**Three-jaw centric gripper for hired robot cells**

**Who and why**
- Our customer hires out robot cells that load lathes. Every hire brings new workpieces, new fingers and new switching points, and the units get hard use.
- They need a pneumatic three-jaw gripper that centres round parts and that their own workshop can reset and reseal with hand tools.

**Performance at 6 bar**
- 13 mm travel per jaw, all three together, in 0.4 s
- Total closing grip 5,209 N; opening at least as strong, for rings held from inside
- Workpieces to 23.1 kg
- Fingers to 125 mm above the body's top face
- 120 Nm across a jaw; 2,800 N along the axis
- Centring repeatable within 0.02 mm

**Size and surroundings**
- Within a 200 mm circle and 145 mm high, without fingers
- At most 5.5 kg
- IP40, dry machine shop

**Must fit**
- Robot adapter: three holes on a 112 mm circle, for M8 bolts put in from the jaw side or M10 from the adapter side; two 6 mm dowels on a 111 mm circle, 150° apart
- Air: G1/8 fittings for 6 mm tube. The cell's 5/2 valve unit keeps the pressure up in an emergency stop.
- Two M8 inductive switches, 1.5 mm range. The hirer sets the switching points with a key while a part is gripped.
- Fingers: one M6 screw on the jaw's centre line, two M6 45 mm further out and 25 mm apart, two 6 mm dowels 22.5 mm out and 22 mm apart
- The fleet's spring pusher: three 15 mm posts on a 72 mm circle, between the jaws

**Business**
- 400 a year
- Factory cost aim €900; special tooling is written off in the first year

The designer's answer:

## What the grip asks of the body

Each jaw grips with 5,209 / 3 = 1,736 N. At the tip of a 125 mm finger that force acts about 138 mm above the middle of the jaw's guide, so the guide sees 240 Nm of tilt. The 120 Nm across the jaw comes on top. With friction of 0.1 the grip holds 521 N against a workpiece weight of 227 N, a factor of 2.3.

Sliding jaws lose much of the thrust to friction, so I plan for half. The cylinder and its gearing must then offer about 10,400 N before losses.

## Choices

| Question | Option | At the brief's limits | Result |
|---|---|---|---|
| Thrust | one 98 mm piston | 4,160 N closing, half of what is needed | out |
| | one 137 mm piston | enough thrust, but its 68.5 mm radius covers the bolts at 56 mm | out |
| | two 98 mm pistons on one rod | 8,450 N, for 35 mm more height | taken |
| Jaw drive | three bell cranks, round tips 10 mm across and 12 mm wide | 3,470 N on a line, about 1,460 MPa | out |
| | one wedge with T-shaped hooks | faces, about 100 MPa | taken |
| Guide | one rib a side | 58 MPa on coated aluminium | out |
| | bought roller slides | at an assumed €70 each, €210 of the €900 | out |
| | three ribs a side, grooves cut in the housing | 19 MPa | taken |
| Body | die casting | an assumed €30,000 die adds €75 each in the first year; bore and guides are still cut | out |
| | bar | no special tooling | taken |

## Two pistons inside the bolt circle

The 8.5 mm bolt holes leave 2.75 mm of wall to a 98 mm bore, and the M10 threads at the bottom leave 2 mm. At 6 bar, air above both pistons closes with 0.6 × 14,090 mm² = 8,450 N. Air below both opens with 0.6 × 14,706 mm² = 8,820 N. Opening is stronger because the 28 mm wedge rod takes its area from the closing side.

The pistons travel 16 mm for 13 mm at the jaws, a slope of 39.1° from the axis. Before losses the grip is 8,450 × 16/13 = 10,400 N. With 13 mm of piston travel it would be 8,450 N, and the drive would have to be 62% efficient. Each extra millimetre of travel costs three of height: two chambers and the wedge's room.

To save height, the main piston is dished 6.5 mm deep round the flange of the rod bush. Its hub is also the stop: on the flange going up, on the partition going down.

One M8 screw clamps booster piston, spacer rod, main piston and wedge. At 24 Nm it gives about 24 / (0.2 × 0.008) = 15 kN, against the 8,450 N that closing pulls through it.

## Hooks that pull and push

Closing loads each hook square to its slope with 8,450 / 3 / sin 39.1° = 4,470 N. It bears on two strips about 2.5 mm wide. Fully closed, about 9 mm of their length is in contact: 100 MPa, which suits hardened steel on hardened steel. One wedge moves all three jaws, so they centre together.

## Guides that take the finger's lever

A jaw has a 20 mm core and is 30 mm across its ribs. Fully open, about 51 mm of it is still guided. Six ribs with 4.75 mm of overlap make 28.5 mm of bearing width, so the tilt gives 6 × 240,000 / (28.5 × 51²) = 19 MPa at the ends. The side moment adds 120,000 / 25 = 4,800 N on each side's ribs, about 7 MPa.

## Materials and processes

| Pieces | Material | Process and what it asks |
|---|---|---|
| Housing, booster housing | 7075-T6 | turned, milled, honed, hard anodised, bore polished; grooves open outward for the cutter |
| Bottom cover | 7075-T6 | turned, drilled, fluted, anodised |
| Both pistons | 7075-T6 | turned |
| Wedge | 16MnCr5 | turned, hooks milled from both sides, case-hardened, ground |
| Base jaws | 16MnCr5 | milled in one piece with the head that takes the fingers, T-slot broached through, case-hardened with the fingers' holes kept soft, ground; reliefs in the slot's corners |
| Spacer rod | 42CrMo4 | turned, induction-hardened, ground |
| Rod bush | phosphor bronze | turned in one chucking |
| Cover disc | stainless 304 | laser-cut, countersunk |
| Sensor brackets, stops | acetal | milled; turned |
| Cam holders, switch cams | 6061-T6; S235 | milled |
| Type label | PET film | laser-cut |

A steel body, at 2.8 times the density, would break the mass limit.

## Switching points set from outside

Two jaws carry a steel cam on an M2.5 spindle. A 2 mm key in the jaw's outer end moves the cam 0.45 mm a turn over 17 mm: the whole stroke and 2 mm beyond each end. The switch is pushed up against a plastic cap, which holds its face 1 mm under the cam, so a replacement needs no gauge.

## Air, leads and bought parts

One G1/8 port feeds both lower chambers, the other both upper ones, through 3.5 mm galleries in the wall. Push-in elbows point the tubes down towards the robot, and switch leads run in flutes under the jaws. Seals, piston guide rings, screws, dowels, plugs and elbows are bought. The cell's valve unit holds the pressure in an emergency stop, and a check valve at each port is to hold it if a tube tears off, so I fit no spring.

## Assembly and service

Bush and sensor stops are pressed in first. The jaws slide in from outside and the wedge comes down from above. With the jaws about 9 mm outside their open place, the hooks' tapered toes find the T-slots and draw the jaws in. Main piston, spacer rod, booster housing, booster piston and cover follow from below.

For new seals, the workshop undoes six M5 screws and the piston screw, and the pistons, spacer rod and booster housing come out downward. The rod seal sits round the wedge's rod. For it the cover disc comes off too, and the wedge is lifted out while the jaws slide about 9 mm further out.

## Check against the brief

The check valves called for below are not yet in the model that follows. They hold up its release.

- **Travel 13 mm:** met, fixed by the piston's two stops.
- **0.4 s:** to be tested. Opening needs the most air, 235 cm³ × 7 / 0.4 s = 4.1 litres of free air a second.
- **Grip 5,209 N:** to be tested. It allows 50% losses, and tilt friction lowers the grip as fingers grow.
- **Opening at least as strong:** met in thrust, 8,820 against 8,450 N. That is only 4% more and losses may differ, so the grip is to be measured both ways.
- **23.1 kg:** to be tested with the grip; factor 2.3 at rest.
- **125 mm fingers:** to be tested. With a screwed-on intermediate jaw, the full grip would put about 58 MPa on the edge of the joint. Two M6 screws would clamp it with an estimated 47 to 58 MPa, depending on friction in the threads, so the edge could lift. Each jaw is therefore one piece of 16MnCr5, with a neck of 39 × 20 mm under its head. The grip bends the neck with 1,736 × 125 / 5,070 = 43 MPa, the side moment with 120,000 / 2,600 = 46 MPa, and the axial pull adds 6 MPa: 95 MPa together. Even three times that at the neck's eased corners, 285 MPa, stays below the core's yield, about 440 MPa in 16MnCr5 this thick. A damaged jaw costs more to replace.
- **120 Nm across a jaw:** met in strength, also together with full grip at the longest finger: 43 + 46 = 89 MPa in the neck, or 267 of 440 MPa at its corners, and 19 + 7 = 26 MPa on the ribs, where thick 7075-T6 yields at about 400 MPa. On a screwed joint a corner would lift, as the side moment alone, at 48 MPa, would use up most or all of the clamping.
- **2,800 N axial:** met; shared by the three jaws at their tips, it puts about 2 MPa on the ribs, 28 of 400 MPa with the loads above. Pulling outward during a full grip with the longest fingers, it adds only the 6 MPa in the neck. From a screwed joint it would take about another 8 MPa of clamping at the inner edge, which would then lift.
- **Repeatability 0.02 mm:** not shown. The wedge's rod has 0.08 mm of play in its bush, and the part shifts sideways with the wedge. Rod and bush need a closer fit before the test.
- **Size:** met without the check valves, 182 mm circle with jaws open, 128.5 mm high; to be checked with them.
- **Mass:** met by estimate, 4.5 of 5.5 kg, which leaves 1 kg for the check valves.
- **IP40:** met by size. Each jaw runs 0.4 mm above its guide's floor, and the grease reliefs are 0.4 mm deep: 0.8 mm together, too low for a 1 mm wire. Reliefs 2.3 mm deep under a 1 mm gap would leave openings of about 4 × 3.3 mm at the side and need wipers. The channels for the cams end blind in the jaws, and the wedge's room stops 35 mm out, where the channels of the closed jaws begin.
- **Adapter, air, fingers, pusher:** met; the holes and threads are at the given places.
- **Switches:** they fit, but switching across the 1 mm gap is to be tested. The assured range, 0.81 × 1.5 = 1.2 mm, holds for a steel target 8 mm square, and the cam's lobe is 4 mm long. If it is seen too weakly, the lobe must be longer.
- **Setting by key, resealing with hand tools:** met.
- **€900:** not costed. Bar stock, guides cut in the housing and the absence of moulds serve it. Pieces, assembly and the broach for the T-slots must be priced before release.

The hooks' neck fillets are the most stressed spot, at an estimated 710 MPa; they need a fatigue test, and the coated guides a wear test for the hard use in hire. Without air there is no grip, so the cell's holding valves are essential. They can't save the workpiece if a tube tears off. That need is missed: each port needs a pilot-operated check valve, with a hand vent for service, in place of its plain elbow. Still to be worked out are a valve with enough flow, the way each one gets its pilot air from the other port's line, and the room for both, 30° apart. The valves must stay within the 200 mm circle, and the 0.4 s has to be tested with them.

design.py (build123d, millimetres) builds the pieces and their assembly, and ends with product, the parts list, where each made piece names the folder of its shop programs. Its other words: bodies: what moves as one, the first standing still; joins: how the copies of a body hold; joints: a tree, each at 0 in the pose drawn; holds_by: the pair that keeps a setting, or hand, or load; flexible: thin and springy; stops: copies that meet at the end of a range; couples: gears, screws, belts and cables; order: each copy with the way it comes from, and how far; show: about six seconds of the product at work; part_of: the larger machine; carries: the load of its use; yearly: how many are made in a year; spec: the ratings, loads, sizes and flows of such a product; aside: pushed off its place meanwhile; drives: what moves each axis; tools: tool points with their payload. Part 1 of 2:

FILE: design.py
"""Pneumatic three-jaw centric gripper, size 125, with booster cylinder, drawn with its jaws open.

Two pistons on one rod move a wedge. Its three T-shaped hooks run in sloping T-slots of the base jaws,
which slide in toothed guides. Air under the pistons opens the jaws, air above them closes them.
Two jaws carry a cam for an inductive switch, which a spindle sets from the jaw's outer end.
"""
from math import atan2, cos, degrees, pi, radians, sin, sqrt, tan

from build123d import *


# ---- Body; heights (_Z) count from the mounting face
HEAD_D = 150
BODY_D = 125
COVER_T = 5
SEAM_Z = 40
HEAD_Z = 63
LEDGE_Z = 80
LEAN_Z = 90.5
TOP_Z = 102
FLAT_R = 63
WALL_R = 56
LEAN = 30
EDGE = 0.3
LEAD = 0.5
HARD_COAT = 0.025  # half of it grows outward
JAW_ANGLES = (90, 210, 330)
FLAT_ANGLES = (30, 150, 270)
FLUTE_D = 14
FLUTE_FLOOR_R = 57.5
FLUTE_R = FLUTE_FLOOR_R + FLUTE_D / 2

# ---- Robot face: M8 bolts (ISO 4762) pass from above
MOUNT_R = 56
MOUNT_D = 8.5
MOUNT_HEAD_D = 15
MOUNT_M, MOUNT_THREAD = 10, 16  # for bolts from below
MOUNT_COVER_D = 10.2
WALL_CIRCLE_R = 55.5  # circle of the screws and dowels in the cylinder wall
LOCATOR_ANGLES = (15, 165)
LOCATOR_D, LOCATOR_DEPTH = 6, 8  # H7, for the adapter's ISO 2338 dowels
TIE_ANGLES = tuple(range(0, 360, 60))
TIE_M, TIE_L = 5, 50
TIE_SINK = 0.2
TIE_THREAD = 12
UPPER_DOWEL_ANGLE, LOWER_DOWEL_ANGLE = 105, 75  # they clock housing and cover on the booster
DOWEL_D, DOWEL_L, DOWEL_IN = 4, 10, 7
DOWEL_SEAT_D = DOWEL_D - 0.02  # reamed under size
DOWEL_SLIP_D, DOWEL_SLIP_DEPTH = 4.1, 3.5  # blind, so that the dowels are shut in

# ---- Top face
STAR_R = 36
STAR_STEP_D, STAR_STEP = 16.5, 4
STAR_D, STAR_DEPTH = 15, 22  # seats of the optional pressure star
STAR_LOCK_M, STAR_LOCK_Z = 3, 84
STAR_LOCK_R = MOUNT_R - MOUNT_HEAD_D / 2
DISC_D, DISC_T = 53, 1.2
DISC_SCREW_R = 20
DISC_SCREW_M, DISC_SCREW_L = 3, 6
DISC_THREAD = 6
DISC_HOLE_D, DISC_SCREW_LEAD = 5, 0.8
LABEL_AT = (24.5, -40)
LABEL_L, LABEL_W, LABEL_T = 24, 9.5, 0.3
LABEL_RECESS, LABEL_PLAY = 0.4, 0.5

# ---- Cylinders: 2 x 2 chambers sweep 461 cm3
BORE_D = 98
PISTON_STROKE = 16
BORE_LEAD, BORE_LEAD_ANGLE = 1.2, 20
SPIGOT_H = 5
SPIGOT_D = BORE_D - 0.08
RIM_H, RIM_LAND, END_GAP = 8, 0.8, 0.5
CHAMBER_H = RIM_H + PISTON_STROKE + 2 * END_GAP
COVER_Z, PARTITION_Z = COVER_T + SPIGOT_H, SEAM_Z + SPIGOT_H
ROOF_Z, CEILING_Z = COVER_Z + CHAMBER_H, PARTITION_Z + CHAMBER_H
HEAD_ROOM_D, HEAD_ROOM_Z = 16, 3

# ---- Piston stack. It runs in the rod bush and on a guide ring on each piston; all other metal stands clear
PISTON_D = BORE_D - 0.5
BAND_W, BAND_T, BAND_GROOVE_W, BAND_GROOVE_DEPTH, BAND_SPLIT = 2.4, 1.5, 2.5, 1.55, 3  # groove to ISO 10766
MAIN_PISTON_Z, BOOSTER_PISTON_Z = CEILING_Z - END_GAP - RIM_H, ROOF_Z - END_GAP - RIM_H  # undersides of the rims
HUB_D, HUB_H, HUB_DROP = 52, 6, 4.5  # the main piston is dished round the rod bush
CUP_D, CUP_CORNER = 44, 2
HUB_Z = MAIN_PISTON_Z - HUB_DROP
SHOULDER_Z = HUB_Z + HUB_H
DISH_D, DISH_Z = HUB_D + 2, HUB_Z - PISTON_STROKE  # the hub's room and stop in the partition
ROD_BORE_D, ROD_PLAY, ROD_LEAD = 28, 0.08, 1.2
ROD_D = ROD_BORE_D - ROD_PLAY
BUSH_D, BUSH_PRESS, BUSH_FLANGE_D, BUSH_MOUTH = 33, 0.05, 39, 0.8  # its mouth clears the fillet under the wedge's head
SPACER_D, SPACER_BORE_D = 22, 22.4
SPACER_Z = BOOSTER_PISTON_Z + RIM_H
SPACER_L = HUB_Z - SPACER_Z
PILOT_D, PILOT_L, PILOT_PLAY = 13, 5, 0.03  # the wedge's pilot passes the main piston and centres the spacer too
PILOT_SEAT = PILOT_L + EDGE
WEDGE_PILOT_L = HUB_H + PILOT_L
SPACER_PILOT_L, PISTON_SEAT_CORNER = 3.5, 0.5  # the spacer's pilot centres the booster piston
PISTON_SEAT_Z = RIM_H - SPACER_PILOT_L - EDGE
STACK_M, STACK_L, STACK_THREAD = 8, 40, 18
STACK_HOLE_D, STACK_CBORE_D, STACK_CBORE = 8.5, 16, 1
STACK_CBORE_SLOPE, STACK_CBORE_CORNER = 20, 4  # the seat of the screw's head is a shallow dish, with no notch at its rim

# ---- Seals
X_CORD, X_GROOVE_W, X_GROOVE_DEPTH = 2.62, 3, 2.25  # four-lobed rings
X_SQUEEZE = X_CORD - X_GROOVE_DEPTH
PISTON_RING_ID, ROD_RING_ID, SPACER_RING_ID = 88.57, 28.24, 21.89  # AS568-153, stretched on by 5.6%; -122; -118
O_CORD, O_GROOVE_W, O_DEPTH = 1.5, 2, 1.15
SPIGOT_RING_ID, PILOT_RING_ID, GALLERY_RING_ID = 95, PILOT_D, 5
SPIGOT_RING_H = BORE_LEAD + O_GROOVE_W / 2
PILOT_RECESS_D, GALLERY_RECESS_D = 17, 8.3
PISTON_SEAL_H = RIM_H - RIM_LAND - X_GROOVE_W / 2
ROD_SEAL_H = ROD_LEAD + X_GROOVE_W / 2
SPACER_SEAL_Z = (ROOF_Z + DISH_Z) / 2

# ---- Air: the ports are G1/8 (ISO 228), with the 7.4 mm of full thread of ISO 16030
OPEN_ANGLE, CLOSE_ANGLE = 255, 285
PORT_ANGLES = (OPEN_ANGLE, CLOSE_ANGLE)
PORT_Z = 52.5
PORT_FACE_D, PORT_FACE_R = 17, 61.5
PORT_D, PORT_PITCH, PORT_CORE_D = 9.728, 0.907, 8.8
PORT_THREAD, PORT_DEPTH = 9.3, 10.7  # two pitches of the thread are the tap's lead
GALLERY_R, GALLERY_D = 54, 3.5
PORT_GALLERY_R = 53.3  # in the housing the galleries pass behind the fittings' studs
WINDOW_D, WINDOW_H, WINDOW_REACH_R = 20, 2, 55  # crescents that join gallery and chamber
WINDOW_R = WINDOW_REACH_R - WINDOW_D / 2
WELL_D, WELL_R = 21, 38  # the upper windows open from wells in the roofs, clear of the piston seals
MAIN_WINDOWS = {OPEN_ANGLE: PARTITION_Z, CLOSE_ANGLE: CEILING_Z}
BOOSTER_WINDOWS = {OPEN_ANGLE: COVER_Z, CLOSE_ANGLE: ROOF_Z}
GALLERY_ENDS = {OPEN_ANGLE: PORT_Z, CLOSE_ANGLE: CEILING_Z + WINDOW_H}
PLUG_M, PLUG_L, PLUG_SINK = 5, 4, 0.2  # ISO 4026 set screws with thread sealant
PURGE_ANGLE, PURGE_SIDE, PURGE_Z = 150, -12.3, 75.5
PURGE_THREAD, PURGE_DEPTH = 6, 46.5  # into the wedge room

# ---- Base jaw; x counts from its inner end, z from its underside
JAW_STROKE = 13
JAW_R, JAW_Z = 18, 78.5
JAW_L, JAW_W, JAW_H = 61, 20, 25
JAW_NOSE_L, JAW_NOSE_H = 22, 23.2
JAW_TIP_W, JAW_MITRE_L = 16, 4  # closed, the three mitred noses stand 0.6 apart
RIBS, RIB_PITCH, RIB_Z = 3, 6, 4
RIB_SPAN, RIB_TIP, RIB_FLANK = 30, 2, 15
RIB_HEIGHTS = [RIB_Z + k * RIB_PITCH for k in range(RIBS)]
JAW_PLAN = [(JAW_TIP_W / 2, 0), (RIB_SPAN / 2, JAW_MITRE_L), (RIB_SPAN / 2, JAW_L)]
JAW_NECK_EASE = 0.4  # at the corners of the neck under the jaw's head
CHANNEL_W, CHANNEL_H = 13, 8
CHANNEL_X, CHANNEL_CORNER = 30, 3

# ---- Guides
GUIDE_FLOOR_Z = 78.1
GUIDE_SIDE_GAP = 0.25
GUIDE_FLANK_GAP = 0.03 + HARD_COAT / 2  # a running fit once coated
GUIDE_W = JAW_W + 2 * GUIDE_SIDE_GAP
RELIEF_W, RELIEF_DEPTH, RELIEF_CORNER = 4, 0.4, 0.3  # so shallow that no 1 mm wire passes under a jaw

# ---- Wedge and T-slots
SLOPE = degrees(atan2(JAW_STROKE, PISTON_STROKE))
SLOPE_FOOT_X = 13
LIP_T, LIP_L, SLOT_T, SLOT_W, THROAT_W = 6, 24, 4, 15.4, 8  # the lips end square, LIP_L up the slope
SLOT_ROOT, SLOT_DIP = 0.8, 0.12  # round reliefs in the T-slot's corners, in which the grinding wheel runs out
HOOK_W, NECK_W, HOOK_PLAY, LIP_GAP = 15, 4, 0.06, 0.4
NECK_FILLET, HOOK_EDGE = (THROAT_W - NECK_W) / 2, 0.5  # the neck's fillets run out at the edges of the lips
WEDGE_D = 63  # it trims each hook's toe to a lead-in, which finds the T-slot over 2 mm of the jaw's travel
WEDGE_H, WEDGE_CORNER = 10, 6
TOE_W, TOE_R = 12, 29  # the toe narrows from this radius on, as a lead-in sideways
ROOT_FILLET, GAP_DEPTH = 1, 11.2
WEDGE_TOP_Z = TOP_Z - END_GAP
ROD_L = WEDGE_TOP_Z - WEDGE_H - SHOULDER_Z
ROOM_Z = WEDGE_TOP_Z - WEDGE_H - PISTON_STROKE - END_GAP
ROOM_D, ROOM_ARM_R, ROOM_CORNER = 34, 35, 6  # the arms stop where the channels of the closed jaws begin
BUSH_H, BUSH_FLANGE_H = ROOM_Z - SHOULDER_Z, CEILING_Z - SHOULDER_Z

# ---- Head of the base jaw, which takes the fingers; x counts from its tip
BLOCK_R, BLOCK_Z = 32, JAW_Z + JAW_H
BLOCK_L, BLOCK_W, BLOCK_H = 57, 37.5, 25
BLOCK_TIP_W, BLOCK_TAPER_L, BLOCK_EDGE, BLOCK_CORNER = 19, 38.5, 0.4, 0.8  # wide enough to cover the whole neck
BLOCK_OUTLINE = [(0, -BLOCK_TIP_W / 2), (BLOCK_TAPER_L, -BLOCK_W / 2), (BLOCK_L, -BLOCK_W / 2),
                 (BLOCK_L, BLOCK_W / 2), (BLOCK_TAPER_L, BLOCK_W / 2), (0, BLOCK_TIP_W / 2)]
FINGER_M, FINGER_THREAD = 6, 14  # depth
FINGER_SCREWS = ((6, 0), (51, -12.5), (51, 12.5))
FINGER_DOWEL_D, FINGER_DOWEL_DEPTH = 6, 12  # H7, for ISO 2338 dowels
FINGER_DOWELS = ((28.5, -11), (28.5, 11))

# ---- Brackets and stops for two M8 inductive switches with a range of 1.5 mm
SENSOR_ANGLES = JAW_ANGLES[1:]
SENSOR_R, SENSOR_D = 63, 8
SENSOR_WAY_D = 9.8
BRACKET_Z = 42.5
BRACKET_T, BRACKET_W, BRACKET_H, BRACKET_CORNER = 11, 21, 15, 1.5
BRACKET_M, BRACKET_SCREW_L = 3, 12
BRACKET_SCREWS = ((6.6, 3.8), (6.6, 11.2), (-6.6, 7.5))  # two hold the bracket, the third draws its slit shut
BRACKET_CBORE_D, BRACKET_CBORE = 5.8, 3
BRACKET_HOLE_D, BRACKET_THREAD, SLIT_W = 3.2, 5, 0.8
POCKET_W, POCKET_H, POCKET_CORNER = 25, 18, 2.6
POCKET_Z = BRACKET_Z - 0.2 + POCKET_H / 2
STOP_BORE, STOP_COLLAR_D, STOP_PRESS, STOP_FLOOR = 8.1, 10.9, 0.04, 0.6  # a plastic cap, against whose floor the switch is pushed
STOP_Z, STOP_TOP_Z = BRACKET_Z + BRACKET_H + 0.2, JAW_Z - 0.2
SENSOR_FACE_Z, SENSOR_GAP = STOP_TOP_Z - STOP_FLOOR, 1

# ---- Cam unit in a jaw's channel; x and z as for the base jaw. A key in the jaw's outer end turns the spindle
CAM_SETTINGS = (0, JAW_STROKE)  # the closing travel at which each lobe stands over its switch: open and closed
CAM_RESERVE, CAM_GAP = 2, 0.1  # either cam can be set to any travel, and so far beyond both ends
CAM_TRAVEL = JAW_STROKE + 2 * CAM_RESERVE
SPINDLE_M, SPINDLE_L, SPINDLE_Y, SPINDLE_HEAD_H = 2.5, 25, -3.8, 2.5
BRAKE_CORD, BRAKE_GAP = 1, 0.75  # an O-ring under the spindle's head takes up its end play and brakes it
HOLDER_L, HOLDER_W, HOLDER_H = JAW_L - CHANNEL_X - 0.5, CHANNEL_W - 2 * CAM_GAP, 5
HOLDER_FRONT, HOLDER_WEB, HOLDER_KEY_D = 1.5, 2, 2.6
HOLDER_M, HOLDER_SCREW_L, HOLDER_THREAD, HOLDER_SCREW_AT = 3, 10, 6, (37, 3.4)
HOLDER_Z = CHANNEL_H - HOLDER_H
SPINDLE_X, SPINDLE_Z = JAW_L - HOLDER_FRONT - SPINDLE_HEAD_H, HOLDER_Z + HOLDER_H / 2
HEAD_SLOT_X = (SPINDLE_X - BRAKE_GAP, JAW_L - HOLDER_FRONT)
HEAD_SLOT_Y, SEAT_W = SPINDLE_Y + 2.4, SPINDLE_M + CAM_GAP
NUT_L, LOBE_L, LOBE_Y, LOBE_H = 3.5, 4, 4.5, 1.5  # the switch sees only the lobe, which hangs LOBE_H under the rest
CAM_WINDOW_X = (HEAD_SLOT_X[0] - HOLDER_WEB - CAM_TRAVEL - NUT_L, HEAD_SLOT_X[0] - HOLDER_WEB)
CAM_X, CAM_Z = CAM_WINDOW_X[0] + CAM_RESERVE, SENSOR_FACE_Z + SENSOR_GAP - JAW_Z  # when set to open
CAM_L, CAM_CORNER = SENSOR_R - JAW_R + LOBE_L / 2 - CAM_X, 2.2
CAM_H, CAM_TONGUE_H = CHANNEL_H - CAM_GAP - CAM_Z, HOLDER_Z - CAM_GAP - CAM_Z

# ---- Push-in elbow, G1/8 for 6 mm tube
ELBOW_THREAD, ELBOW_HEX_AF, ELBOW_HEX_L = 5, 12, 6.5
ELBOW_BARREL_D, ELBOW_BARREL_END, ELBOW_NECK_D = 12.5, 16.5, 10
ELBOW_REACH, ELBOW_LEG_START, ELBOW_LEG_END = 22.5, 6, 16
ELBOW_RIM_H, ELBOW_COLLAR_H, ELBOW_BORE, TUBE_D = 1, 1.5, 4.5, 6
ELBOW_NIPPLE_D, ELBOW_SLEEVE_D, ELBOW_COLLET_D, ELBOW_INSERT = 8.5, 10, 8, 5
ELBOW_EYE_AT, ELBOW_EYE_D, ELBOW_EYE_HOLE, ELBOW_EYE_W = (15, -8), 6, 3.2, 13

# ---- Metric coarse threads and the heads of ISO 4762 and ISO 10642 screws
PITCH = {2.5: 0.45, 3: 0.5, 5: 0.8, 6: 1, 8: 1.25, 10: 1.5}
CORE = {2.5: 2.05, 3: 2.5, 5: 4.2, 6: 5, 8: 6.8, 10: 8.5}
CLEARANCE = {3: 3.4, 5: 5.5, 6: 6.6}
CAP_HEAD = {2.5: (4.5, 2), 3: (5.5, 2.5), 8: (13, 6)}
SUNK_HEAD = {3: (6.72, 2), 5: (11.2, 3)}
DRILL_POINT = 118

CUT = Mode.SUBTRACT
UP = (Align.CENTER, Align.CENTER, Align.MIN)
DOWN = (Align.CENTER, Align.CENTER, Align.MAX)


def polar(r, angle, side=0):
    a = radians(angle)
    return (r * cos(a) - side * sin(a), r * sin(a) + side * cos(a))


def facing(angle, r, z, side=0):
    """A plane on the body's side that looks outward at this angle; its y is up."""
    return Plane((*polar(r, angle, side), z), x_dir=(*polar(1, angle + 90), 0), z_dir=(*polar(1, angle), 0))


def above(z, points):
    return Locations(*[Pos(x, y, z) for x, y in points])


def below(z, points):
    return Locations(*[Pos(x, y, z) * Rot(180, 0, 0) for x, y in points])


def ring_of(r, angles):
    return [polar(r, a) for a in angles]


def turned(outline):
    """The solid of revolution of an outline of (radius, z) about the z axis."""
    with BuildPart() as part:
        with BuildSketch(Plane.XZ):
            Polygon(*outline, align=None)
        revolve(axis=Axis.Z)
    return part.part


def point_length(d):
    return d / 2 / tan(radians(DRILL_POINT / 2))


def hole(d, depth, lead=0, flat=False):
    """A drilled hole that runs down from z = 0, with a lead-in at its mouth."""
    mouth = [(d / 2 + lead, 0), (d / 2, -lead)] if lead else [(d / 2, 0)]
    return turned([(0, 0), *mouth, (d / 2, -depth), (0, -depth - (0 if flat else point_length(d)))])


def core_depth(m, thread):
    return thread + 2 * PITCH[m]


def tapped(m, thread, depth=None, lead=EDGE):
    """A tapped hole: the thread at its major diameter, and the core hole beyond it."""
    return hole(m, thread, lead, flat=True) + hole(CORE[m], depth or core_depth(m, thread))


def bore_mouth(z):
    """The lead-in of a cylinder bore that opens downward at z."""
    return [(BORE_D / 2, z + BORE_LEAD), (BORE_D / 2 + BORE_LEAD * tan(radians(BORE_LEAD_ANGLE)), z)]


def seal_groove(r, floor, z):
    """Upward through the groove of a four-lobed ring at z, in a wall at r."""
    low, high = z - X_GROOVE_W / 2, z + X_GROOVE_W / 2
    return [(r, low), (floor, low), (floor, high), (r, high)]


def spigot(z):
    """A spigot that stands on z and centres in a bore, with its O-ring groove."""
    r, groove, top = SPIGOT_D / 2, BORE_D / 2 - O_DEPTH, z + SPIGOT_H
    low, high = z + SPIGOT_RING_H - O_GROOVE_W / 2, z + SPIGOT_RING_H + O_GROOVE_W / 2
    return [(r, z), (r, low), (groove, low), (groove, high), (r, high), (r, top - EDGE), (r - EDGE, top)]


def pilot_seat(z, way, ring=True):
    """From the face at z, which looks along way, into a pilot's bore; ring: through the recess of its O-ring."""
    r, mouth = PILOT_D / 2, z - way * O_DEPTH * ring
    recess = [(PILOT_RECESS_D / 2, z), (PILOT_RECESS_D / 2, mouth)] if ring else []
    return [*recess, (r + EDGE, mouth), (r, mouth - way * EDGE)]


def pilot(z, length):
    """A pilot from its shoulder at z to its end; a negative length points down."""
    r, end = (PILOT_D - PILOT_PLAY) / 2, z + length
    return [(r, z), (r, end - LEAD * length / abs(length)), (r - LEAD, end)]


def rod_end(d, z, way):
    """From a rod's side over the lead-in for its seal to its end at z, which looks along way."""
    return [(d / 2, z - way * ROD_LEAD), (d / 2 - ROD_LEAD * tan(radians(BORE_LEAD_ANGLE)), z)]


def piston_rim():
    """Up a piston's rim from z = 0, through the grooves of its guide ring and its seal."""
    r, band, high = PISTON_D / 2, BORE_D / 2 - BAND_GROOVE_DEPTH, RIM_LAND + BAND_GROOVE_W
    return [(r - EDGE, 0), (r, EDGE), (r, RIM_LAND), (band, RIM_LAND), (band, high), (r, high),
            *seal_groove(r, BORE_D / 2 - X_GROOVE_DEPTH, PISTON_SEAL_H), (r, RIM_H - EDGE), (r - EDGE, RIM_H)]


def piston_cup():
    """From the main piston's top face down to the floor of its cup."""
    r, floor = CUP_D / 2, HUB_H - HUB_DROP
    return [(r + EDGE, RIM_H), (r, RIM_H - EDGE), (r, floor + CUP_CORNER), (r - CUP_CORNER, floor)]


def head_dish():
    """From the booster piston's lower face up to the seat of the screw's head."""
    r = STACK_CBORE_D / 2
    return [(r + STACK_CBORE / tan(radians(STACK_CBORE_SLOPE)), 0), (r, STACK_CBORE)]


def partition_dish():
    """From the partition's top face down to the mouth of the spacer's bore."""
    r = SPACER_BORE_D / 2
    return [(DISH_D / 2 + PARTITION_Z - DISH_Z, PARTITION_Z), (DISH_D / 2, DISH_Z), (r + EDGE, DISH_Z), (r, DISH_Z - EDGE)]


def air_windows(heights):
    """What joins a cylinder's two chambers to their galleries."""
    with BuildPart() as part:
        with above(heights[OPEN_ANGLE], [polar(WINDOW_R, OPEN_ANGLE)]):
            Cylinder(WINDOW_D / 2, WINDOW_H, align=UP)
        with BuildSketch(Plane.XY.offset(heights[CLOSE_ANGLE]).rotated((0, 0, CLOSE_ANGLE))):
            SlotCenterPoint(((WELL_R + WINDOW_R) / 2, 0), (WINDOW_R, 0), WINDOW_D)
            with Locations((WELL_R, 0)):
                Circle(WELL_D / 2)
        extrude(amount=WINDOW_H)
    return part.part


def rib_half(y):
    """Half the thickness of a rib at y from the jaw's middle."""
    return RIB_TIP / 2 + (RIB_SPAN / 2 - y) * tan(radians(RIB_FLANK))


def ribbed_flank(side_gap=0, flank_gap=0):
    """(y, z) up one toothed flank of a jaw, or with gaps, of its guide."""
    root, tip = JAW_W / 2 + side_gap, RIB_SPAN / 2 + side_gap
    return [(y, z + way * (rib_half(y) + flank_gap)) for z in RIB_HEIGHTS for y, way in ((root, -1), (tip, -1), (tip, 1), (root, 1))]


def both_flanks(flank):
    return flank + [(-y, z) for y, z in reversed(flank)]


def guide_outline():
    """(y, z) of a guide, with a grease and dirt relief under each side of the jaw."""
    wall, side, low = GUIDE_W / 2, JAW_W / 2, GUIDE_FLOOR_Z - RELIEF_DEPTH
    relief = [(side - RELIEF_W, GUIDE_FLOOR_Z), (side - RELIEF_W, low), (side, low), (side, GUIDE_FLOOR_Z), (wall, GUIDE_FLOOR_Z)]
    ribs = [(y, JAW_Z + z) for y, z in ribbed_flank(GUIDE_SIDE_GAP, GUIDE_FLANK_GAP)]
    return both_flanks([*relief, *ribs, (wall, TOP_Z - EDGE), (wall + EDGE, TOP_Z)])


def groove_mouth(side, grow):
    """Corners (x, y, z) of a guide's groove about z = 0, grown by so much, where its lead-in of 45 degrees is that wide."""
    root, tip = JAW_W / 2, RIB_SPAN / 2 + GUIDE_SIDE_GAP
    spread = GUIDE_FLANK_GAP + grow / cos(radians(RIB_FLANK))
    near, far = (sqrt((HEAD_D / 2) ** 2 - y**2) for y in (root, tip))
    return [(near + (far - near) * (y - root) / (tip - root) - LEAD + grow, side * y, way * (rib_half(y) + spread))
            for y, way in ((root, -1), (tip + grow, -1), (tip + grow, 1), (root, 1))]


def neck_corners(grow):
    """Corners of the neck under a jaw's head, where it has widened by so much at 45 degrees."""
    x0, x1, y, z = JAW_NOSE_L - grow, JAW_L + grow, JAW_W / 2 + grow, JAW_H - JAW_NECK_EASE + grow
    return [(x0, -y, z), (x1, -y, z), (x1, y, z), (x0, y, z)]


def t_slot(stock=0):
    """The T-slot's section across its slope: y, and the depth behind the sloping face. stock: left on its two bearing faces."""
    with BuildSketch() as section:
        with Locations((0, LIP_T + SLOT_T / 2)):
            Rectangle(SLOT_W - 2 * SLOT_ROOT, SLOT_T - 2 * stock)
            with GridLocations(SLOT_W - 2 * SLOT_ROOT, 0, 2, 1):
                SlotOverall(SLOT_T + 2 * SLOT_DIP, 2 * SLOT_ROOT, rotation=90)
    return section.sketch


def across(slope):
    """The plane square to a slope, with x along y and y along the slope's normal."""
    return Plane(slope.origin, x_dir=(0, 1, 0), z_dir=slope.x_dir)


def slope_plane(x, z):
    """The plane of the wedge's slope through (x, 0, z); its x runs down the slope and its z points outward."""
    s = radians(SLOPE)
    return Plane((x, 0, z), x_dir=(sin(s), 0, -cos(s)), z_dir=(cos(s), 0, sin(s)))


UPPER_DOWEL, LOWER_DOWEL = ring_of(WALL_CIRCLE_R, (UPPER_DOWEL_ANGLE, LOWER_DOWEL_ANGLE))
JAW_SLOPE = slope_plane(SLOPE_FOOT_X, 0)
WEDGE_SLOPE = slope_plane(JAW_R + SLOPE_FOOT_X, JAW_Z - SHOULDER_Z)
HOOK_FRONT, HOOK_BACK = LIP_T + HOOK_PLAY / 2, LIP_T + SLOT_T - HOOK_PLAY / 2
ARM_PLAN = [(HOOK_W / 2, 0), (HOOK_W / 2, TOE_R), (TOE_W / 2, WEDGE_D / 2), (TOE_W / 2, WEDGE_D)]
LEAN_RUN = (TOP_Z - LEAN_Z) * tan(radians(LEAN))


def make_housing():
    head, body, seat = HEAD_D / 2, BODY_D / 2, BUSH_D / 2
    with BuildPart() as part:
        add(turned([
            (body - EDGE, SEAM_Z), (body, SEAM_Z + EDGE), (body, HEAD_Z), (head - EDGE, HEAD_Z), (head, HEAD_Z + EDGE),
            (head, TOP_Z - EDGE), (head - EDGE, TOP_Z), (ROOM_D / 2, TOP_Z), (ROOM_D / 2, ROOM_Z),
            (seat, ROOM_Z), (seat, CEILING_Z + LEAD), (seat + LEAD, CEILING_Z), (BORE_D / 2, CEILING_Z), *bore_mouth(SEAM_Z)]))
        for angle in FLAT_ANGLES:
            with BuildSketch(Plane.XZ.rotated((0, 0, angle))):
                Polygon((FLAT_R, HEAD_Z), (HEAD_D, HEAD_Z), (HEAD_D, TOP_Z), (WALL_R - LEAN_RUN, TOP_Z), (WALL_R, LEAN_Z),
                        (WALL_R, LEDGE_Z), (FLAT_R - EDGE, LEDGE_Z), (FLAT_R, LEDGE_Z - EDGE), align=None)
            extrude(amount=head, both=True, mode=CUT)
        for angle in JAW_ANGLES:
            with BuildSketch(facing(angle, 0, 0)) as guide:
                Polygon(*guide_outline(), align=None)
                fillet(guide.vertices().group_by(Axis.Y)[0], RELIEF_CORNER)
            extrude(amount=HEAD_D, dir=(*polar(1, angle), 0), mode=CUT)
        for side in (1, -1):  # lead-ins at the mouths of the grooves
            mouth = Solid.make_loft([Wire.make_polygon(groove_mouth(side, grow)) for grow in (-EDGE, LEAD + EDGE)], ruled=True)
            with Locations(*[Rot(0, 0, a) * Pos(0, 0, JAW_Z + z) for a in JAW_ANGLES for z in RIB_HEIGHTS]):
                add(mouth, mode=CUT)
        with BuildSketch(Plane.XY.offset(ROOM_Z)):
            with PolarLocations(ROOM_ARM_R / 2, 3, JAW_ANGLES[0]):
                RectangleRounded(ROOM_ARM_R, GUIDE_W, ROOM_CORNER)
        extrude(amount=TOP_Z - ROOM_Z, mode=CUT)
        with above(SEAM_Z, ring_of(FLUTE_R, JAW_ANGLES)):
            Cylinder(FLUTE_D / 2, HEAD_Z - SEAM_Z, align=UP, mode=CUT)

        # Mounting holes, seats of the pressure star, cover disc and label
        with above(TOP_Z, ring_of(MOUNT_R, FLAT_ANGLES)):
            Cylinder(MOUNT_HEAD_D / 2, TOP_Z - LEDGE_Z, align=DOWN, mode=CUT)
        with above(LEDGE_Z, ring_of(MOUNT_R, FLAT_ANGLES)):
            add(hole(MOUNT_D, LEDGE_Z - SEAM_Z, EDGE), mode=CUT)
        with above(TOP_Z, ring_of(STAR_R, FLAT_ANGLES)):
            add(hole(STAR_STEP_D, STAR_STEP, EDGE, flat=True), mode=CUT)
        with above(TOP_Z - STAR_STEP, ring_of(STAR_R, FLAT_ANGLES)):
            add(hole(STAR_D, STAR_DEPTH - STAR_STEP, LEAD, flat=True), mode=CUT)
        with Locations(*[facing(a, STAR_LOCK_R + EDGE, STAR_LOCK_Z) for a in FLAT_ANGLES]):
            add(hole(STAR_LOCK_M, STAR_LOCK_R - STAR_R, 2 * EDGE, flat=True), mode=CUT)
        with above(TOP_Z, ring_of(DISC_SCREW_R, FLAT_ANGLES)):
            add(tapped(DISC_SCREW_M, DISC_THREAD, lead=DISC_SCREW_LEAD), mode=CUT)
        with BuildSketch(Plane.XY.offset(TOP_Z)):
            with Locations(LABEL_AT):
                SlotOverall(LABEL_L + LABEL_PLAY, LABEL_W + LABEL_PLAY)
        extrude(amount=-LABEL_RECESS, mode=CUT)

        # Joint with the booster
        with below(SEAM_Z, ring_of(WALL_CIRCLE_R, TIE_ANGLES)):
            add(tapped(TIE_M, TIE_THREAD), mode=CUT)
        with below(SEAM_Z, [UPPER_DOWEL]):
            add(hole(DOWEL_SLIP_D, DOWEL_SLIP_DEPTH, EDGE), mode=CUT)

        # Air ports, galleries and windows
        for angle in PORT_ANGLES:
            with Locations(facing(angle, PORT_FACE_R, PORT_Z)):
                Cylinder(PORT_FACE_D / 2, body - PORT_FACE_R, align=UP, mode=CUT)
                add(hole(PORT_D, PORT_THREAD, EDGE, flat=True) + hole(PORT_CORE_D, PORT_DEPTH, flat=True), mode=CUT)
            with below(SEAM_Z, [polar(PORT_GALLERY_R, angle)]):
                add(hole(GALLERY_D, GALLERY_ENDS[angle] - SEAM_Z), mode=CUT)
        add(air_windows(MAIN_WINDOWS), mode=CUT)
        with Locations(facing(PURGE_ANGLE, FLAT_R, PURGE_Z, PURGE_SIDE)):
            add(tapped(PLUG_M, PURGE_THREAD, PURGE_DEPTH), mode=CUT)

        # Pockets of the sensor brackets, and the sensors' ways up to the cams
        for angle in SENSOR_ANGLES:
            with BuildSketch(facing(angle, FLUTE_FLOOR_R, POCKET_Z)):
                RectangleRounded(POCKET_W, POCKET_H, POCKET_CORNER)
            extrude(amount=BRACKET_T, mode=CUT)
            with Locations(*[facing(angle, FLUTE_FLOOR_R, BRACKET_Z + z, y) for y, z in BRACKET_SCREWS]):
                add(tapped(BRACKET_M, BRACKET_THREAD), mode=CUT)
        with above(HEAD_Z, ring_of(SENSOR_R, SENSOR_ANGLES)):
            Cylinder(SENSOR_WAY_D / 2, GUIDE_FLOOR_Z - HEAD_Z, align=UP, mode=CUT)
    return part.part


def make_booster_housing():
    body, bore = BODY_D / 2, SPACER_BORE_D / 2
    with BuildPart() as part:
        add(turned([
            (body - EDGE, COVER_T), (body, COVER_T + EDGE), (body, SEAM_Z - EDGE), (body - EDGE, SEAM_Z), *spigot(SEAM_Z),
            *partition_dish(), *reversed(seal_groove(bore, SPACER_D / 2 + X_GROOVE_DEPTH, SPACER_SEAL_Z)),
            (bore, ROOF_Z + EDGE), (bore + EDGE, ROOF_Z), (BORE_D / 2, ROOF_Z), *bore_mouth(COVER_T)]))
        with above(SEAM_Z, ring_of(FLUTE_R, JAW_ANGLES)):
            Hole(FLUTE_D / 2)
        with below(COVER_T, ring_of(MOUNT_R, FLAT_ANGLES)):
            add(tapped(MOUNT_M, MOUNT_THREAD, SEAM_Z - COVER_T), mode=CUT)
        with above(SEAM_Z, ring_of(WALL_CIRCLE_R, TIE_ANGLES)):
            Hole(CLEARANCE[TIE_M] / 2)
        with below(COVER_T, ring_of(WALL_CIRCLE_R, LOCATOR_ANGLES)):
            add(hole(LOCATOR_D, LOCATOR_DEPTH, EDGE), mode=CUT)
        for face, z, point in ((above, SEAM_Z, UPPER_DOWEL), (below, COVER_T, LOWER_DOWEL)):
            with face(z, [point]):
                add(hole(DOWEL_SEAT_D, DOWEL_IN, EDGE), mode=CUT)
        with above(SEAM_Z, ring_of(GALLERY_R, PORT_ANGLES)):
            add(hole(GALLERY_RECESS_D, O_DEPTH, flat=True) + hole(GALLERY_D, SEAM_Z - COVER_T), mode=CUT)
        add(air_windows(BOOSTER_WINDOWS), mode=CUT)
    return part.part


def make_bottom_cover():
    body, room = BODY_D / 2, HEAD_ROOM_D / 2
    with BuildPart() as part:
        add(turned([
            (0, 0), (body - EDGE, 0), (body, EDGE), (body, COVER_T - EDGE), (body - EDGE, COVER_T), *spigot(COVER_T),
            (room, COVER_Z), (room, HEAD_ROOM_Z), (0, HEAD_ROOM_Z)]))
        with above(COVER_T, ring_of(FLUTE_R, JAW_ANGLES)):
            Hole(FLUTE_D / 2)
        with above(COVER_T, ring_of(MOUNT_R, FLAT_ANGLES)):
            Hole(MOUNT_COVER_D / 2)
        with below(0, ring_of(WALL_CIRCLE_R, TIE_ANGLES)):
            CounterSinkHole(CLEARANCE[TIE_M] / 2, SUNK_HEAD[TIE_M][0] / 2 + TIE_SINK, counter_sink_angle=90)
        with below(0, ring_of(WALL_CIRCLE_R, LOCATOR_ANGLES)):
            Hole(CLEARANCE[LOCATOR_D] / 2)
        with above(COVER_T, [LOWER_DOWEL]):
            add(hole(DOWEL_SLIP_D, DOWEL_SLIP_DEPTH, EDGE, flat=True), mode=CUT)
        with above(COVER_T, ring_of(GALLERY_R, PORT_ANGLES)):  # M5 direct ports
            add(hole(GALLERY_RECESS_D, O_DEPTH, flat=True) + hole(PLUG_M, COVER_T), mode=CUT)
    return part.part


def make_rod_bush():
    """Bearing of the wedge, with the rod seal in its flange; the flange's face stops the opening stroke."""
    bore, seat, flange = ROD_BORE_D / 2, (BUSH_D + BUSH_PRESS) / 2, BUSH_FLANGE_D / 2
    with BuildPart() as part:
        add(turned([
            (bore + EDGE, 0), (bore, EDGE), *seal_groove(bore, ROD_D / 2 + X_GROOVE_DEPTH, ROD_SEAL_H), (bore, BUSH_H - BUSH_MOUTH),
            (bore + BUSH_MOUTH, BUSH_H), (seat - EDGE, BUSH_H), (seat, BUSH_H - LEAD), (seat, BUSH_FLANGE_H), (flange, BUSH_FLANGE_H),
            (flange, EDGE), (flange - EDGE, 0)]))
    return part.part


def make_main_piston():
    """Its hub is the stop at both ends of the stroke."""
    hub = HUB_D / 2
    with BuildPart() as part:
        add(turned([
            *reversed(pilot_seat(-HUB_DROP, -1, ring=False)), (hub, -HUB_DROP), (hub + HUB_DROP, 0), *piston_rim(), *piston_cup(),
            *pilot_seat(HUB_H - HUB_DROP, 1)]))
    return part.part


def make_booster_piston():
    """The screw's head needs no seal: its hole meets only opening air, and the pilots' O-rings keep the closing air out."""
    bore, seat = STACK_HOLE_D / 2, PILOT_D / 2
    with BuildPart() as part:
        add(turned([(bore, STACK_CBORE), *reversed(head_dish()), *piston_rim(), *pilot_seat(RIM_H, 1), (seat, PISTON_SEAT_Z), (bore, PISTON_SEAT_Z)]))
        for r, z, corner in ((STACK_CBORE_D / 2, STACK_CBORE, STACK_CBORE_CORNER), (seat, PISTON_SEAT_Z, PISTON_SEAT_CORNER)):
            fillet(part.edges().filter_by(GeomType.CIRCLE).sort_by_distance((r, 0, z))[0], corner)
    return part.part


def make_spacer_rod():
    bore, seat, upper = STACK_HOLE_D / 2, PILOT_D / 2, SPACER_L - PILOT_SEAT
    with BuildPart() as part:
        add(turned([
            (bore, -SPACER_PILOT_L), *reversed([*rod_end(SPACER_D, 0, -1), *pilot(0, -SPACER_PILOT_L)]),
            *rod_end(SPACER_D, SPACER_L, 1), *pilot_seat(SPACER_L, 1, ring=False), (seat, upper), (bore, upper)]))
    return part.part


def make_wedge():
    """The origin is the middle of the rod's shoulder; the first hook points along x."""
    head, top, flank = WEDGE_D / 2, ROD_L + WEDGE_H, HOOK_W / 2
    with BuildPart() as part:
        add(turned([
            (0, -WEDGE_PILOT_L), *reversed([*rod_end(ROD_D, 0, -1), *pilot(0, -WEDGE_PILOT_L)]), (ROD_D / 2, ROD_L), (head, ROD_L), (head, top), (0, top)]))
        fillet(part.edges().filter_by(GeomType.CIRCLE).filter_by_position(Axis.Z, ROD_L - EDGE, ROD_L + EDGE).sort_by(SortBy.RADIUS)[0], ROOT_FILLET)
        with BuildSketch(Plane.XY.offset(top)) as gaps:
            Circle(head + 1)
            with PolarLocations(0, 3):
                Polygon(*[(x, y) for y, x in both_flanks(ARM_PLAN)], align=None, mode=CUT)
            fillet(gaps.vertices().sort_by_distance((0, 0, top))[:3], WEDGE_CORNER)
        extrude(amount=-GAP_DEPTH, mode=CUT)
        for angle in (0, 120, 240):  # all that is not the hook, across its slope
            with BuildSketch(Plane(Rot(0, 0, angle) * across(WEDGE_SLOPE).location)) as waste:
                with Locations((0, -LIP_GAP)):
                    Rectangle(HOOK_W + 2, 2 * WEDGE_H, align=(Align.CENTER, Align.MIN))
                Polygon(*both_flanks([
                    (NECK_W / 2, -LIP_GAP), (NECK_W / 2, HOOK_FRONT), (flank - HOOK_EDGE, HOOK_FRONT), (flank, HOOK_FRONT + HOOK_EDGE),
                    (flank, HOOK_BACK - HOOK_EDGE), (flank - HOOK_EDGE, HOOK_BACK)]), align=None, mode=CUT)
                fillet([v for v in waste.vertices() if abs(v.X) < THROAT_W / 2], NECK_FILLET)
            extrude(amount=WEDGE_D / 2, both=True, mode=CUT)
        with below(-WEDGE_PILOT_L, [(0, 0)]):
            add(tapped(STACK_M, STACK_THREAD), mode=CUT)
    return part.part


def make_base_jaw():
    half = JAW_W / 2
    with BuildPart() as part:
        with BuildSketch(Plane.YZ):
            Polygon(*both_flanks([(half, 0), *ribbed_flank(), (half, JAW_H)]), align=None)
        extrude(amount=JAW_L)
        with BuildSketch():  # the mitred nose also leads the jaw into its guide
            Polygon(*[(x, y) for y, x in both_flanks(JAW_PLAN)], align=None)
        extrude(amount=JAW_H, dir=(0, 0, 1), mode=Mode.INTERSECT)
        with BuildSketch(Plane.XZ):  # the nose runs under the cover disc
            Polygon((-JAW_NOSE_L, JAW_NOSE_H), (JAW_NOSE_L - JAW_NECK_EASE, JAW_NOSE_H), (JAW_NOSE_L, JAW_NOSE_H + JAW_NECK_EASE),
                    (JAW_NOSE_L, 2 * JAW_H), (-JAW_NOSE_L, 2 * JAW_H), align=None)
        extrude(amount=RIB_SPAN, both=True, mode=CUT)
        with Locations(JAW_SLOPE):
            Box(2 * JAW_L, 2 * RIB_SPAN, JAW_H, align=DOWN, mode=CUT)
            Box(2 * JAW_L, THROAT_W, LIP_T, align=UP, mode=CUT)
            with Locations((-LIP_L, 0, 0)):
                Box(JAW_L, RIB_SPAN, LIP_T + SLOT_T, align=(Align.MAX, Align.CENTER, Align.MIN), mode=CUT)
        with BuildSketch(across(JAW_SLOPE)):
            add(t_slot())
        extrude(amount=JAW_L, both=True, mode=CUT)
        with BuildSketch():
            with Locations((JAW_L, 0)):
                RectangleRounded(2 * (JAW_L - CHANNEL_X), CHANNEL_W, CHANNEL_CORNER)
        extrude(amount=CHANNEL_H, mode=CUT)
        add(Solid.make_loft([Wire.make_polygon(neck_corners(grow)) for grow in (-EDGE, JAW_NECK_EASE + EDGE)], ruled=True))
        with Locations((BLOCK_R - JAW_R, 0, JAW_H)):
            add(make_jaw_head())
        with below(CHANNEL_H, [HOLDER_SCREW_AT]):
            add(tapped(HOLDER_M, HOLDER_THREAD), mode=CUT)
    return part.part


def make_jaw_head():
    """The upper part of the base jaw, in one piece with it."""
    with BuildPart() as part:
        with BuildSketch() as outline:
            Polygon(*BLOCK_OUTLINE, align=None)
            tip, _, back = outline.vertices().group_by(Axis.X)
            fillet(tip + back, BLOCK_CORNER)
        extrude(amount=BLOCK_H)
        chamfer(part.edges().group_by(Axis.Z)[-1] + part.edges().group_by(Axis.Z)[0], BLOCK_EDGE)
        with above(BLOCK_H, FINGER_SCREWS):
            add(tapped(FINGER_M, FINGER_THREAD), mode=CUT)
        with above(BLOCK_H, FINGER_DOWELS):
            add(hole(FINGER_DOWEL_D, FINGER_DOWEL_DEPTH, LEAD), mode=CUT)
    return part.part


def make_cover_disc():
    with BuildPart() as part:
        Cylinder(DISC_D / 2, DISC_T, align=UP)
        with above(DISC_T, ring_of(DISC_SCREW_R, FLAT_ANGLES)):
            CounterSinkHole(DISC_HOLE_D / 2, SUNK_HEAD[DISC_SCREW_M][0] / 2, counter_sink_angle=90)
    return part.part


def make_type_label():
    with BuildPart() as part:
        with BuildSketch():
            SlotOverall(LABEL_L, LABEL_W)
        extrude(amount=LABEL_T)
    return part.part


def make_sensor_bracket():
    """A slit clamp; x runs outward from its back."""
    sensor = SENSOR_R - FLUTE_FLOOR_R
    with BuildPart() as part:
        with BuildSketch(Plane.YZ):
            RectangleRounded(BRACKET_W, BRACKET_H, BRACKET_CORNER, align=(Align.CENTER, Align.MIN))
        extrude(amount=BRACKET_T)
        with above(BRACKET_H, [(sensor, 0)]):
            Hole(SENSOR_D / 2)
        with Locations((sensor, -BRACKET_W / 2, 0)):
            Box(SLIT_W, BRACKET_W, BRACKET_H, align=UP, mode=CUT)
        with Locations(Plane.YZ.offset(BRACKET_T)):
            with Locations(*BRACKET_SCREWS):
                CounterBoreHole(BRACKET_HOLE_D / 2, BRACKET_CBORE_D / 2, BRACKET_CBORE)
    return part.part


def make_sensor_stop():
    """A cap whose collar bears under the head, so that its floor holds the switch SENSOR_GAP under the lobe."""
    r, collar, bore = (SENSOR_WAY_D + STOP_PRESS) / 2, STOP_COLLAR_D / 2, STOP_BORE / 2
    shoulder, floor, top = (z - STOP_Z for z in (HEAD_Z, SENSOR_FACE_Z, STOP_TOP_Z))
    with BuildPart() as part:
        add(turned([(bore + LEAD, 0), (collar, 0), (collar, shoulder), (r, shoulder), (r, top - LEAD), (r - LEAD, top), (0, top),
                    (0, floor), (bore, floor), (bore, LEAD)]))
    return part.part


def make_cam_holder():
    """In the base jaw's coordinates. The spindle with its cam goes in from the side, and the channel's wall shuts it in."""
    side = -HOLDER_W / 2
    with BuildPart() as part:
        with BuildSketch(Plane.XY.offset(HOLDER_Z)) as plan:
            with Locations((JAW_L, 0)):
                Rectangle(HOLDER_L, HOLDER_W, align=(Align.MAX, Align.CENTER))
            fillet(plan.vertices().group_by(Axis.X)[0], CHANNEL_CORNER)
            for (x0, x1), floor in ((CAM_WINDOW_X, CAM_GAP), (HEAD_SLOT_X, HEAD_SLOT_Y)):
                Polygon((x0 - EDGE, side), (x1 + EDGE, side), (x1, side + EDGE), (x1, floor), (x0, floor), (x0, side + EDGE), align=None, mode=CUT)
            with Locations(HOLDER_SCREW_AT):
                Circle(CLEARANCE[HOLDER_M] / 2, mode=CUT)
        extrude(amount=HOLDER_H)
        with Locations((SPINDLE_X, SPINDLE_Y + SEAT_W / 2, SPINDLE_Z)):  # seats of the spindle
            Box(HOLDER_L, HOLDER_W, SEAT_W, align=(Align.MAX, Align.MAX, Align.CENTER), mode=CUT)
        with Locations(Plane.YZ.offset(JAW_L) * Pos(SPINDLE_Y, SPINDLE_Z)):
            Cylinder(HOLDER_KEY_D / 2, HOLDER_FRONT, align=DOWN, mode=CUT)
    return part.part


def make_switch_cam():
    """A nut with a tongue, which carries the lobe under the holder; x counts from the nut's inner face, z from the lobe's underside."""
    side, lobe = -HOLDER_W / 2, CAM_L - LOBE_L
    with BuildPart() as part:
        with BuildSketch() as plan:
            Polygon((0, side), (CAM_L, side), (CAM_L, LOBE_Y), (lobe, LOBE_Y), (lobe, 0), (0, 0), align=None)
            fillet(plan.vertices().sort_by_distance((lobe, 0, 0))[0], CAM_CORNER)
        extrude(amount=CAM_H)
        with Locations((NUT_L, side, CAM_TONGUE_H)):
            Box(CAM_L, HOLDER_W, CAM_H, align=Align.MIN, mode=CUT)
        with Locations((0, side, 0)):
            Box(lobe, HOLDER_W, LOBE_H, align=Align.MIN, mode=CUT)
        with Locations(Plane.YZ * Pos(SPINDLE_Y, SPINDLE_Z - CAM_Z)):
            Cylinder(SPINDLE_M / 2, NUT_L, align=UP, mode=CUT)
    return part.part


# ---- Bought parts
def with_socket(outline, top, across_flats, depth):
    with BuildPart() as part:
        add(turned(outline))
        with BuildSketch(Plane.XY.offset(top)):
            RegularPolygon(across_flats / 2, 6, major_radius=False)
        extrude(amount=-depth, mode=CUT)
    return part.part


def shank(m, length):
    return [(0, -length), (0.4 * m, -length), (m / 2, 0.1 * m - length)]


def make_cap_screw(m, length):
    d, key = CAP_HEAD[m]
    return with_socket([*shank(m, length), (m / 2, 0), (d / 2, 0), (d / 2, 0.9 * m), (d / 2 - 0.1 * m, m), (0, m)], m, key, 0.55 * m)


def make_sunk_screw(m, length):
    d, key = SUNK_HEAD[m]
    return with_socket([*shank(m, length), (m / 2, (m - d) / 2), (d / 2, 0), (0, 0)], 0, key, 0.44 * m)


def make_holder_screw():
    return with_socket([*shank(HOLDER_M, HOLDER_SCREW_L), (1.5, 0), (2.85, 0), (2.85, 0.25), (2.4, 1), (1.3, 1.65), (0, 1.65)], 1.65, 2, 1.1)


def make_plug():
    return with_socket([*shank(PLUG_M, PLUG_L), (PLUG_M / 2, 0), (0, 0)], 0, 2.5, 1.6)


def make_peg(d, length, edge):
    with BuildPart() as part:
        Cylinder(d / 2, length, align=UP)
        chamfer(part.edges().filter_by(GeomType.CIRCLE), edge)
    return part.part


def make_guide_ring():
    r = BORE_D / 2 - BAND_GROOVE_DEPTH
    with BuildPart() as part:
        Cylinder(r + BAND_T, BAND_W)
        Hole(r)
        with Locations((0, r, 0)):
            Box(BAND_SPLIT, 4 * BAND_T, BAND_W, mode=CUT)
    return part.part


def make_o_ring(bore, cord=O_CORD):
    with BuildPart() as part:
        Torus((bore + cord) / 2, cord / 2)
    return part.part


def make_x_ring(bore):
    """It lies on its groove's floor, and its squeeze is drawn into the face that it seals."""
    lobe = X_CORD / 5
    with BuildPart() as part:
        with BuildSketch(Plane.XZ):
            with Locations(((bore + X_CORD) / 2, 0)):
                Rectangle(X_CORD - 2 * lobe, X_CORD - 2 * lobe)
                with GridLocations(X_CORD - 2 * lobe, X_CORD - 2 * lobe, 2, 2):
                    Circle(lobe)
        revolve(axis=Axis.Z)
    return part.part


def make_elbow_stud():
    with BuildPart() as part:
        with BuildSketch(Plane.YZ):
            RegularPolygon(ELBOW_HEX_AF / 2, 6, major_radius=False)
        extrude(amount=ELBOW_HEX_L)
        with Locations(Plane.YZ):
            add(make_peg(ELBOW_HEX_AF * 1.2, ELBOW_HEX_L, ELBOW_HEX_AF * 0.1), mode=Mode.INTERSECT)
            Cylinder(PORT_D / 2, ELBOW_THREAD, align=DOWN)
            Cylinder(ELBOW_NIPPLE_D / 2, ELBOW_HEX_L + ELBOW_INSERT, align=UP)
            Hole(ELBOW_BORE / 2)
    return part.part

def make_elbow_body():
    barrel, neck, bore = ELBOW_BARREL_D / 2, ELBOW_NECK_D / 2, ELBOW_BORE / 2
    step, (eye_x, eye_z) = barrel - neck, ELBOW_EYE_AT
    with BuildPart() as part:
        with BuildSketch():
            with BuildLine():
                Polyline((ELBOW_REACH + neck, 0), (ELBOW_HEX_L, 0), (ELBOW_HEX_L, barrel), (ELBOW_BARREL_END - step, barrel),
                         (ELBOW_BARREL_END, neck), (ELBOW_REACH, neck))
                RadiusArc((ELBOW_REACH, neck), (ELBOW_REACH + neck, 0), neck)
            make_face()
        revolve(axis=Axis.X)
        with Locations((ELBOW_REACH, 0, 0)):
            add(turned([(0, -ELBOW_LEG_END), (barrel, -ELBOW_LEG_END), (barrel, -ELBOW_LEG_START - step), (neck, -ELBOW_LEG_START),
                        (neck - EDGE, 0), (0, 0)]))
        with Locations((eye_x, 0, 0)):  # web of the fixing eye
            Box(ELBOW_REACH - eye_x, 2 * step, -eye_z, align=(Align.MIN, Align.CENTER, Align.MAX))
        with Locations(Plane.XZ * Pos(eye_x, eye_z)):
            Cylinder(ELBOW_EYE_D / 2, ELBOW_EYE_W)
            Hole(ELBOW_EYE_HOLE / 2)
        with Locations(Plane.YZ.offset(ELBOW_HEX_L)):
            Cylinder(ELBOW_NIPPLE_D / 2, ELBOW_INSERT, align=UP, mode=CUT)
            Cylinder(bore, ELBOW_REACH - ELBOW_HEX_L, align=UP, mode=CUT)
        with Locations((ELBOW_REACH, 0, -ELBOW_LEG_END)):
            Cylinder(ELBOW_SLEEVE_D / 2, ELBOW_INSERT, align=UP, mode=CUT)
            Cylinder(TUBE_D / 2, ELBOW_LEG_END + bore + EDGE, align=UP, mode=CUT)
    return part.part


def make_elbow_ring(height, sleeve_d, bore):
    """A flange with a sleeve that reaches up into the elbow's leg."""
    with BuildPart() as part:
        add(make_peg(ELBOW_BARREL_D, height, EDGE))
        Cylinder(sleeve_d / 2, height + ELBOW_INSERT, align=UP)
        Hole(bore / 2)
    return part.part


# ---- Forces at 6 bar, in newtons
BAR = 6
AREA = pi / 4 * (2 * BORE_D**2 - SPACER_D**2)
OPENING_THRUST = round(BAR / 10 * AREA)
CLOSING_THRUST = round(BAR / 10 * (AREA - pi / 4 * ROD_BORE_D**2))
CLOSING_GRIP, AXIAL_LOAD = 5209, 2800
FINGER_L, SIDE_MOMENT = 125, 120_000  # the longest finger, and the rated moment across a jaw in N mm
STROKE_SECONDS = 0.4

if __name__ == "__main__":
    jaws = [Rot(0, 0, a) * Pos(JAW_R, 0, JAW_Z) for a in JAW_ANGLES]
    brackets = [Rot(0, 0, a) * Pos(FLUTE_FLOOR_R, 0, BRACKET_Z) for a in SENSOR_ANGLES]
    elbows = [Rot(0, 0, a) * Pos(PORT_FACE_R, 0, PORT_Z) for a in PORT_ANGLES]
    downward, outward = Rot(180, 0, 0), Plane.YZ.location
    mouth = Pos(ELBOW_REACH, 0, -ELBOW_LEG_END - ELBOW_RIM_H)

    base_jaw = make_base_jaw()
    bracket, sensor_stop = make_sensor_bracket(), make_sensor_stop()
    holder, holder_screw, cam = make_cam_holder(), make_holder_screw(), make_switch_cam()
    spindle, brake = make_cap_screw(SPINDLE_M, SPINDLE_L), make_o_ring(SPINDLE_M, BRAKE_CORD)
    disc_screw = make_sunk_screw(DISC_SCREW_M, DISC_SCREW_L)
    tie_screw, plug, dowel = make_sunk_screw(TIE_M, TIE_L), make_plug(), make_peg(DOWEL_D, DOWEL_L, 0.4)
    bracket_screw = make_cap_screw(BRACKET_M, BRACKET_SCREW_L)
    guide_ring, piston_seal = make_guide_ring(), make_x_ring(BORE_D - 2 * X_GROOVE_DEPTH)
    spigot_ring, pilot_ring, gallery_ring = (make_o_ring(d) for d in (SPIGOT_RING_ID, PILOT_RING_ID, GALLERY_RING_ID))
    elbow_stud, elbow_body = make_elbow_stud(), make_elbow_body()
    elbow_rim = make_elbow_ring(ELBOW_RIM_H, ELBOW_SLEEVE_D, ELBOW_COLLET_D)
    elbow_collar = make_elbow_ring(ELBOW_COLLAR_H, ELBOW_COLLET_D, TUBE_D)

    assembly = Compound(children=[
        make_housing(),  # Housing-1
        make_booster_housing(),  # Booster housing-1
        make_bottom_cover(),  # Bottom cover-1
        Pos(0, 0, TOP_Z) * make_cover_disc(),  # Cover disc-1
        Pos(*LABEL_AT, TOP_Z - LABEL_RECESS) * make_type_label(),  # Type label-1
        Pos(0, 0, SHOULDER_Z) * make_rod_bush(),  # Rod bush-1
        Pos(0, 0, SHOULDER_Z) * Rot(0, 0, JAW_ANGLES[0]) * make_wedge(),  # Wedge-1
        Pos(0, 0, MAIN_PISTON_Z) * make_main_piston(),  # Main piston-1
        Pos(0, 0, SPACER_Z) * make_spacer_rod(),  # Spacer rod-1
        Pos(0, 0, BOOSTER_PISTON_Z) * make_booster_piston(),  # Booster piston-1
        Pos(0, 0, BOOSTER_PISTON_Z + STACK_CBORE) * downward * make_cap_screw(STACK_M, STACK_L),  # Piston screw-1
        *[Pos(0, 0, z + RIM_LAND + BAND_GROOVE_W / 2) * guide_ring for z in (MAIN_PISTON_Z, BOOSTER_PISTON_Z)],  # Guide ring
        *[Pos(0, 0, z + PISTON_SEAL_H) * piston_seal for z in (MAIN_PISTON_Z, BOOSTER_PISTON_Z)],  # Piston seal
        Pos(0, 0, SHOULDER_Z + ROD_SEAL_H) * make_x_ring(ROD_D - 2 * X_SQUEEZE),  # Rod seal-1
        Pos(0, 0, SPACER_SEAL_Z) * make_x_ring(SPACER_D - 2 * X_SQUEEZE),  # Spacer seal-1
        *[Pos(0, 0, z + SPIGOT_RING_H) * spigot_ring for z in (SEAM_Z, COVER_T)],  # Spigot O-ring
        *[Pos(0, 0, z - O_DEPTH / 2) * pilot_ring for z in (SHOULDER_Z, SPACER_Z)],  # Pilot O-ring
        *[Pos(*p, z - O_DEPTH / 2) * gallery_ring for z in (SEAM_Z, COVER_T) for p in ring_of(GALLERY_R, PORT_ANGLES)],  # Gallery O-ring
        Pos(*UPPER_DOWEL, SEAM_Z - DOWEL_IN) * dowel,  # Dowel-1
        Pos(*LOWER_DOWEL, COVER_T + DOWEL_IN - DOWEL_L) * dowel,  # Dowel-2
        *[Pos(*p, TIE_SINK) * downward * tie_screw for p in ring_of(WALL_CIRCLE_R, TIE_ANGLES)],  # Housing screw
        *[Pos(*p, PLUG_SINK) * downward * plug for p in ring_of(GALLERY_R, PORT_ANGLES)],  # Plug
        facing(PURGE_ANGLE, FLAT_R - PLUG_SINK, PURGE_Z, PURGE_SIDE).location * plug,  # Plug-3
        *[Pos(*p, TOP_Z + DISC_T) * disc_screw for p in ring_of(DISC_SCREW_R, FLAT_ANGLES)],  # Disc screw
        *[place * base_jaw for place in jaws],  # Base jaw
        *[place * holder for place in jaws[1:]],  # Cam holder
        *[place * Pos(*HOLDER_SCREW_AT, HOLDER_Z) * downward * holder_screw for place in jaws[1:]],  # Holder screw
        *[place * Pos(SPINDLE_X, SPINDLE_Y, SPINDLE_Z) * outward * spindle for place in jaws[1:]],  # Cam spindle
        *[place * Pos(SPINDLE_X - BRAKE_GAP / 2, SPINDLE_Y, SPINDLE_Z) * outward * brake for place in jaws[1:]],  # Friction ring
        *[place * Pos(CAM_X + setting, 0, CAM_Z) * cam for place, setting in zip(jaws[1:], CAM_SETTINGS)],  # Switch cam
        *[Pos(*p, STOP_Z) * sensor_stop for p in ring_of(SENSOR_R, SENSOR_ANGLES)],  # Sensor stop
        *[place * bracket for place in brackets],  # Sensor bracket
        *[place * Pos(BRACKET_T - BRACKET_CBORE, y, z) * outward * bracket_screw for place in brackets for y, z in BRACKET_SCREWS],  # Bracket screw
        *[place * elbow_stud for place in elbows],  # Elbow stud
        *[place * elbow_body for place in elbows],  # Elbow body
        *[place * mouth * elbow_rim for place in elbows],  # Elbow rim
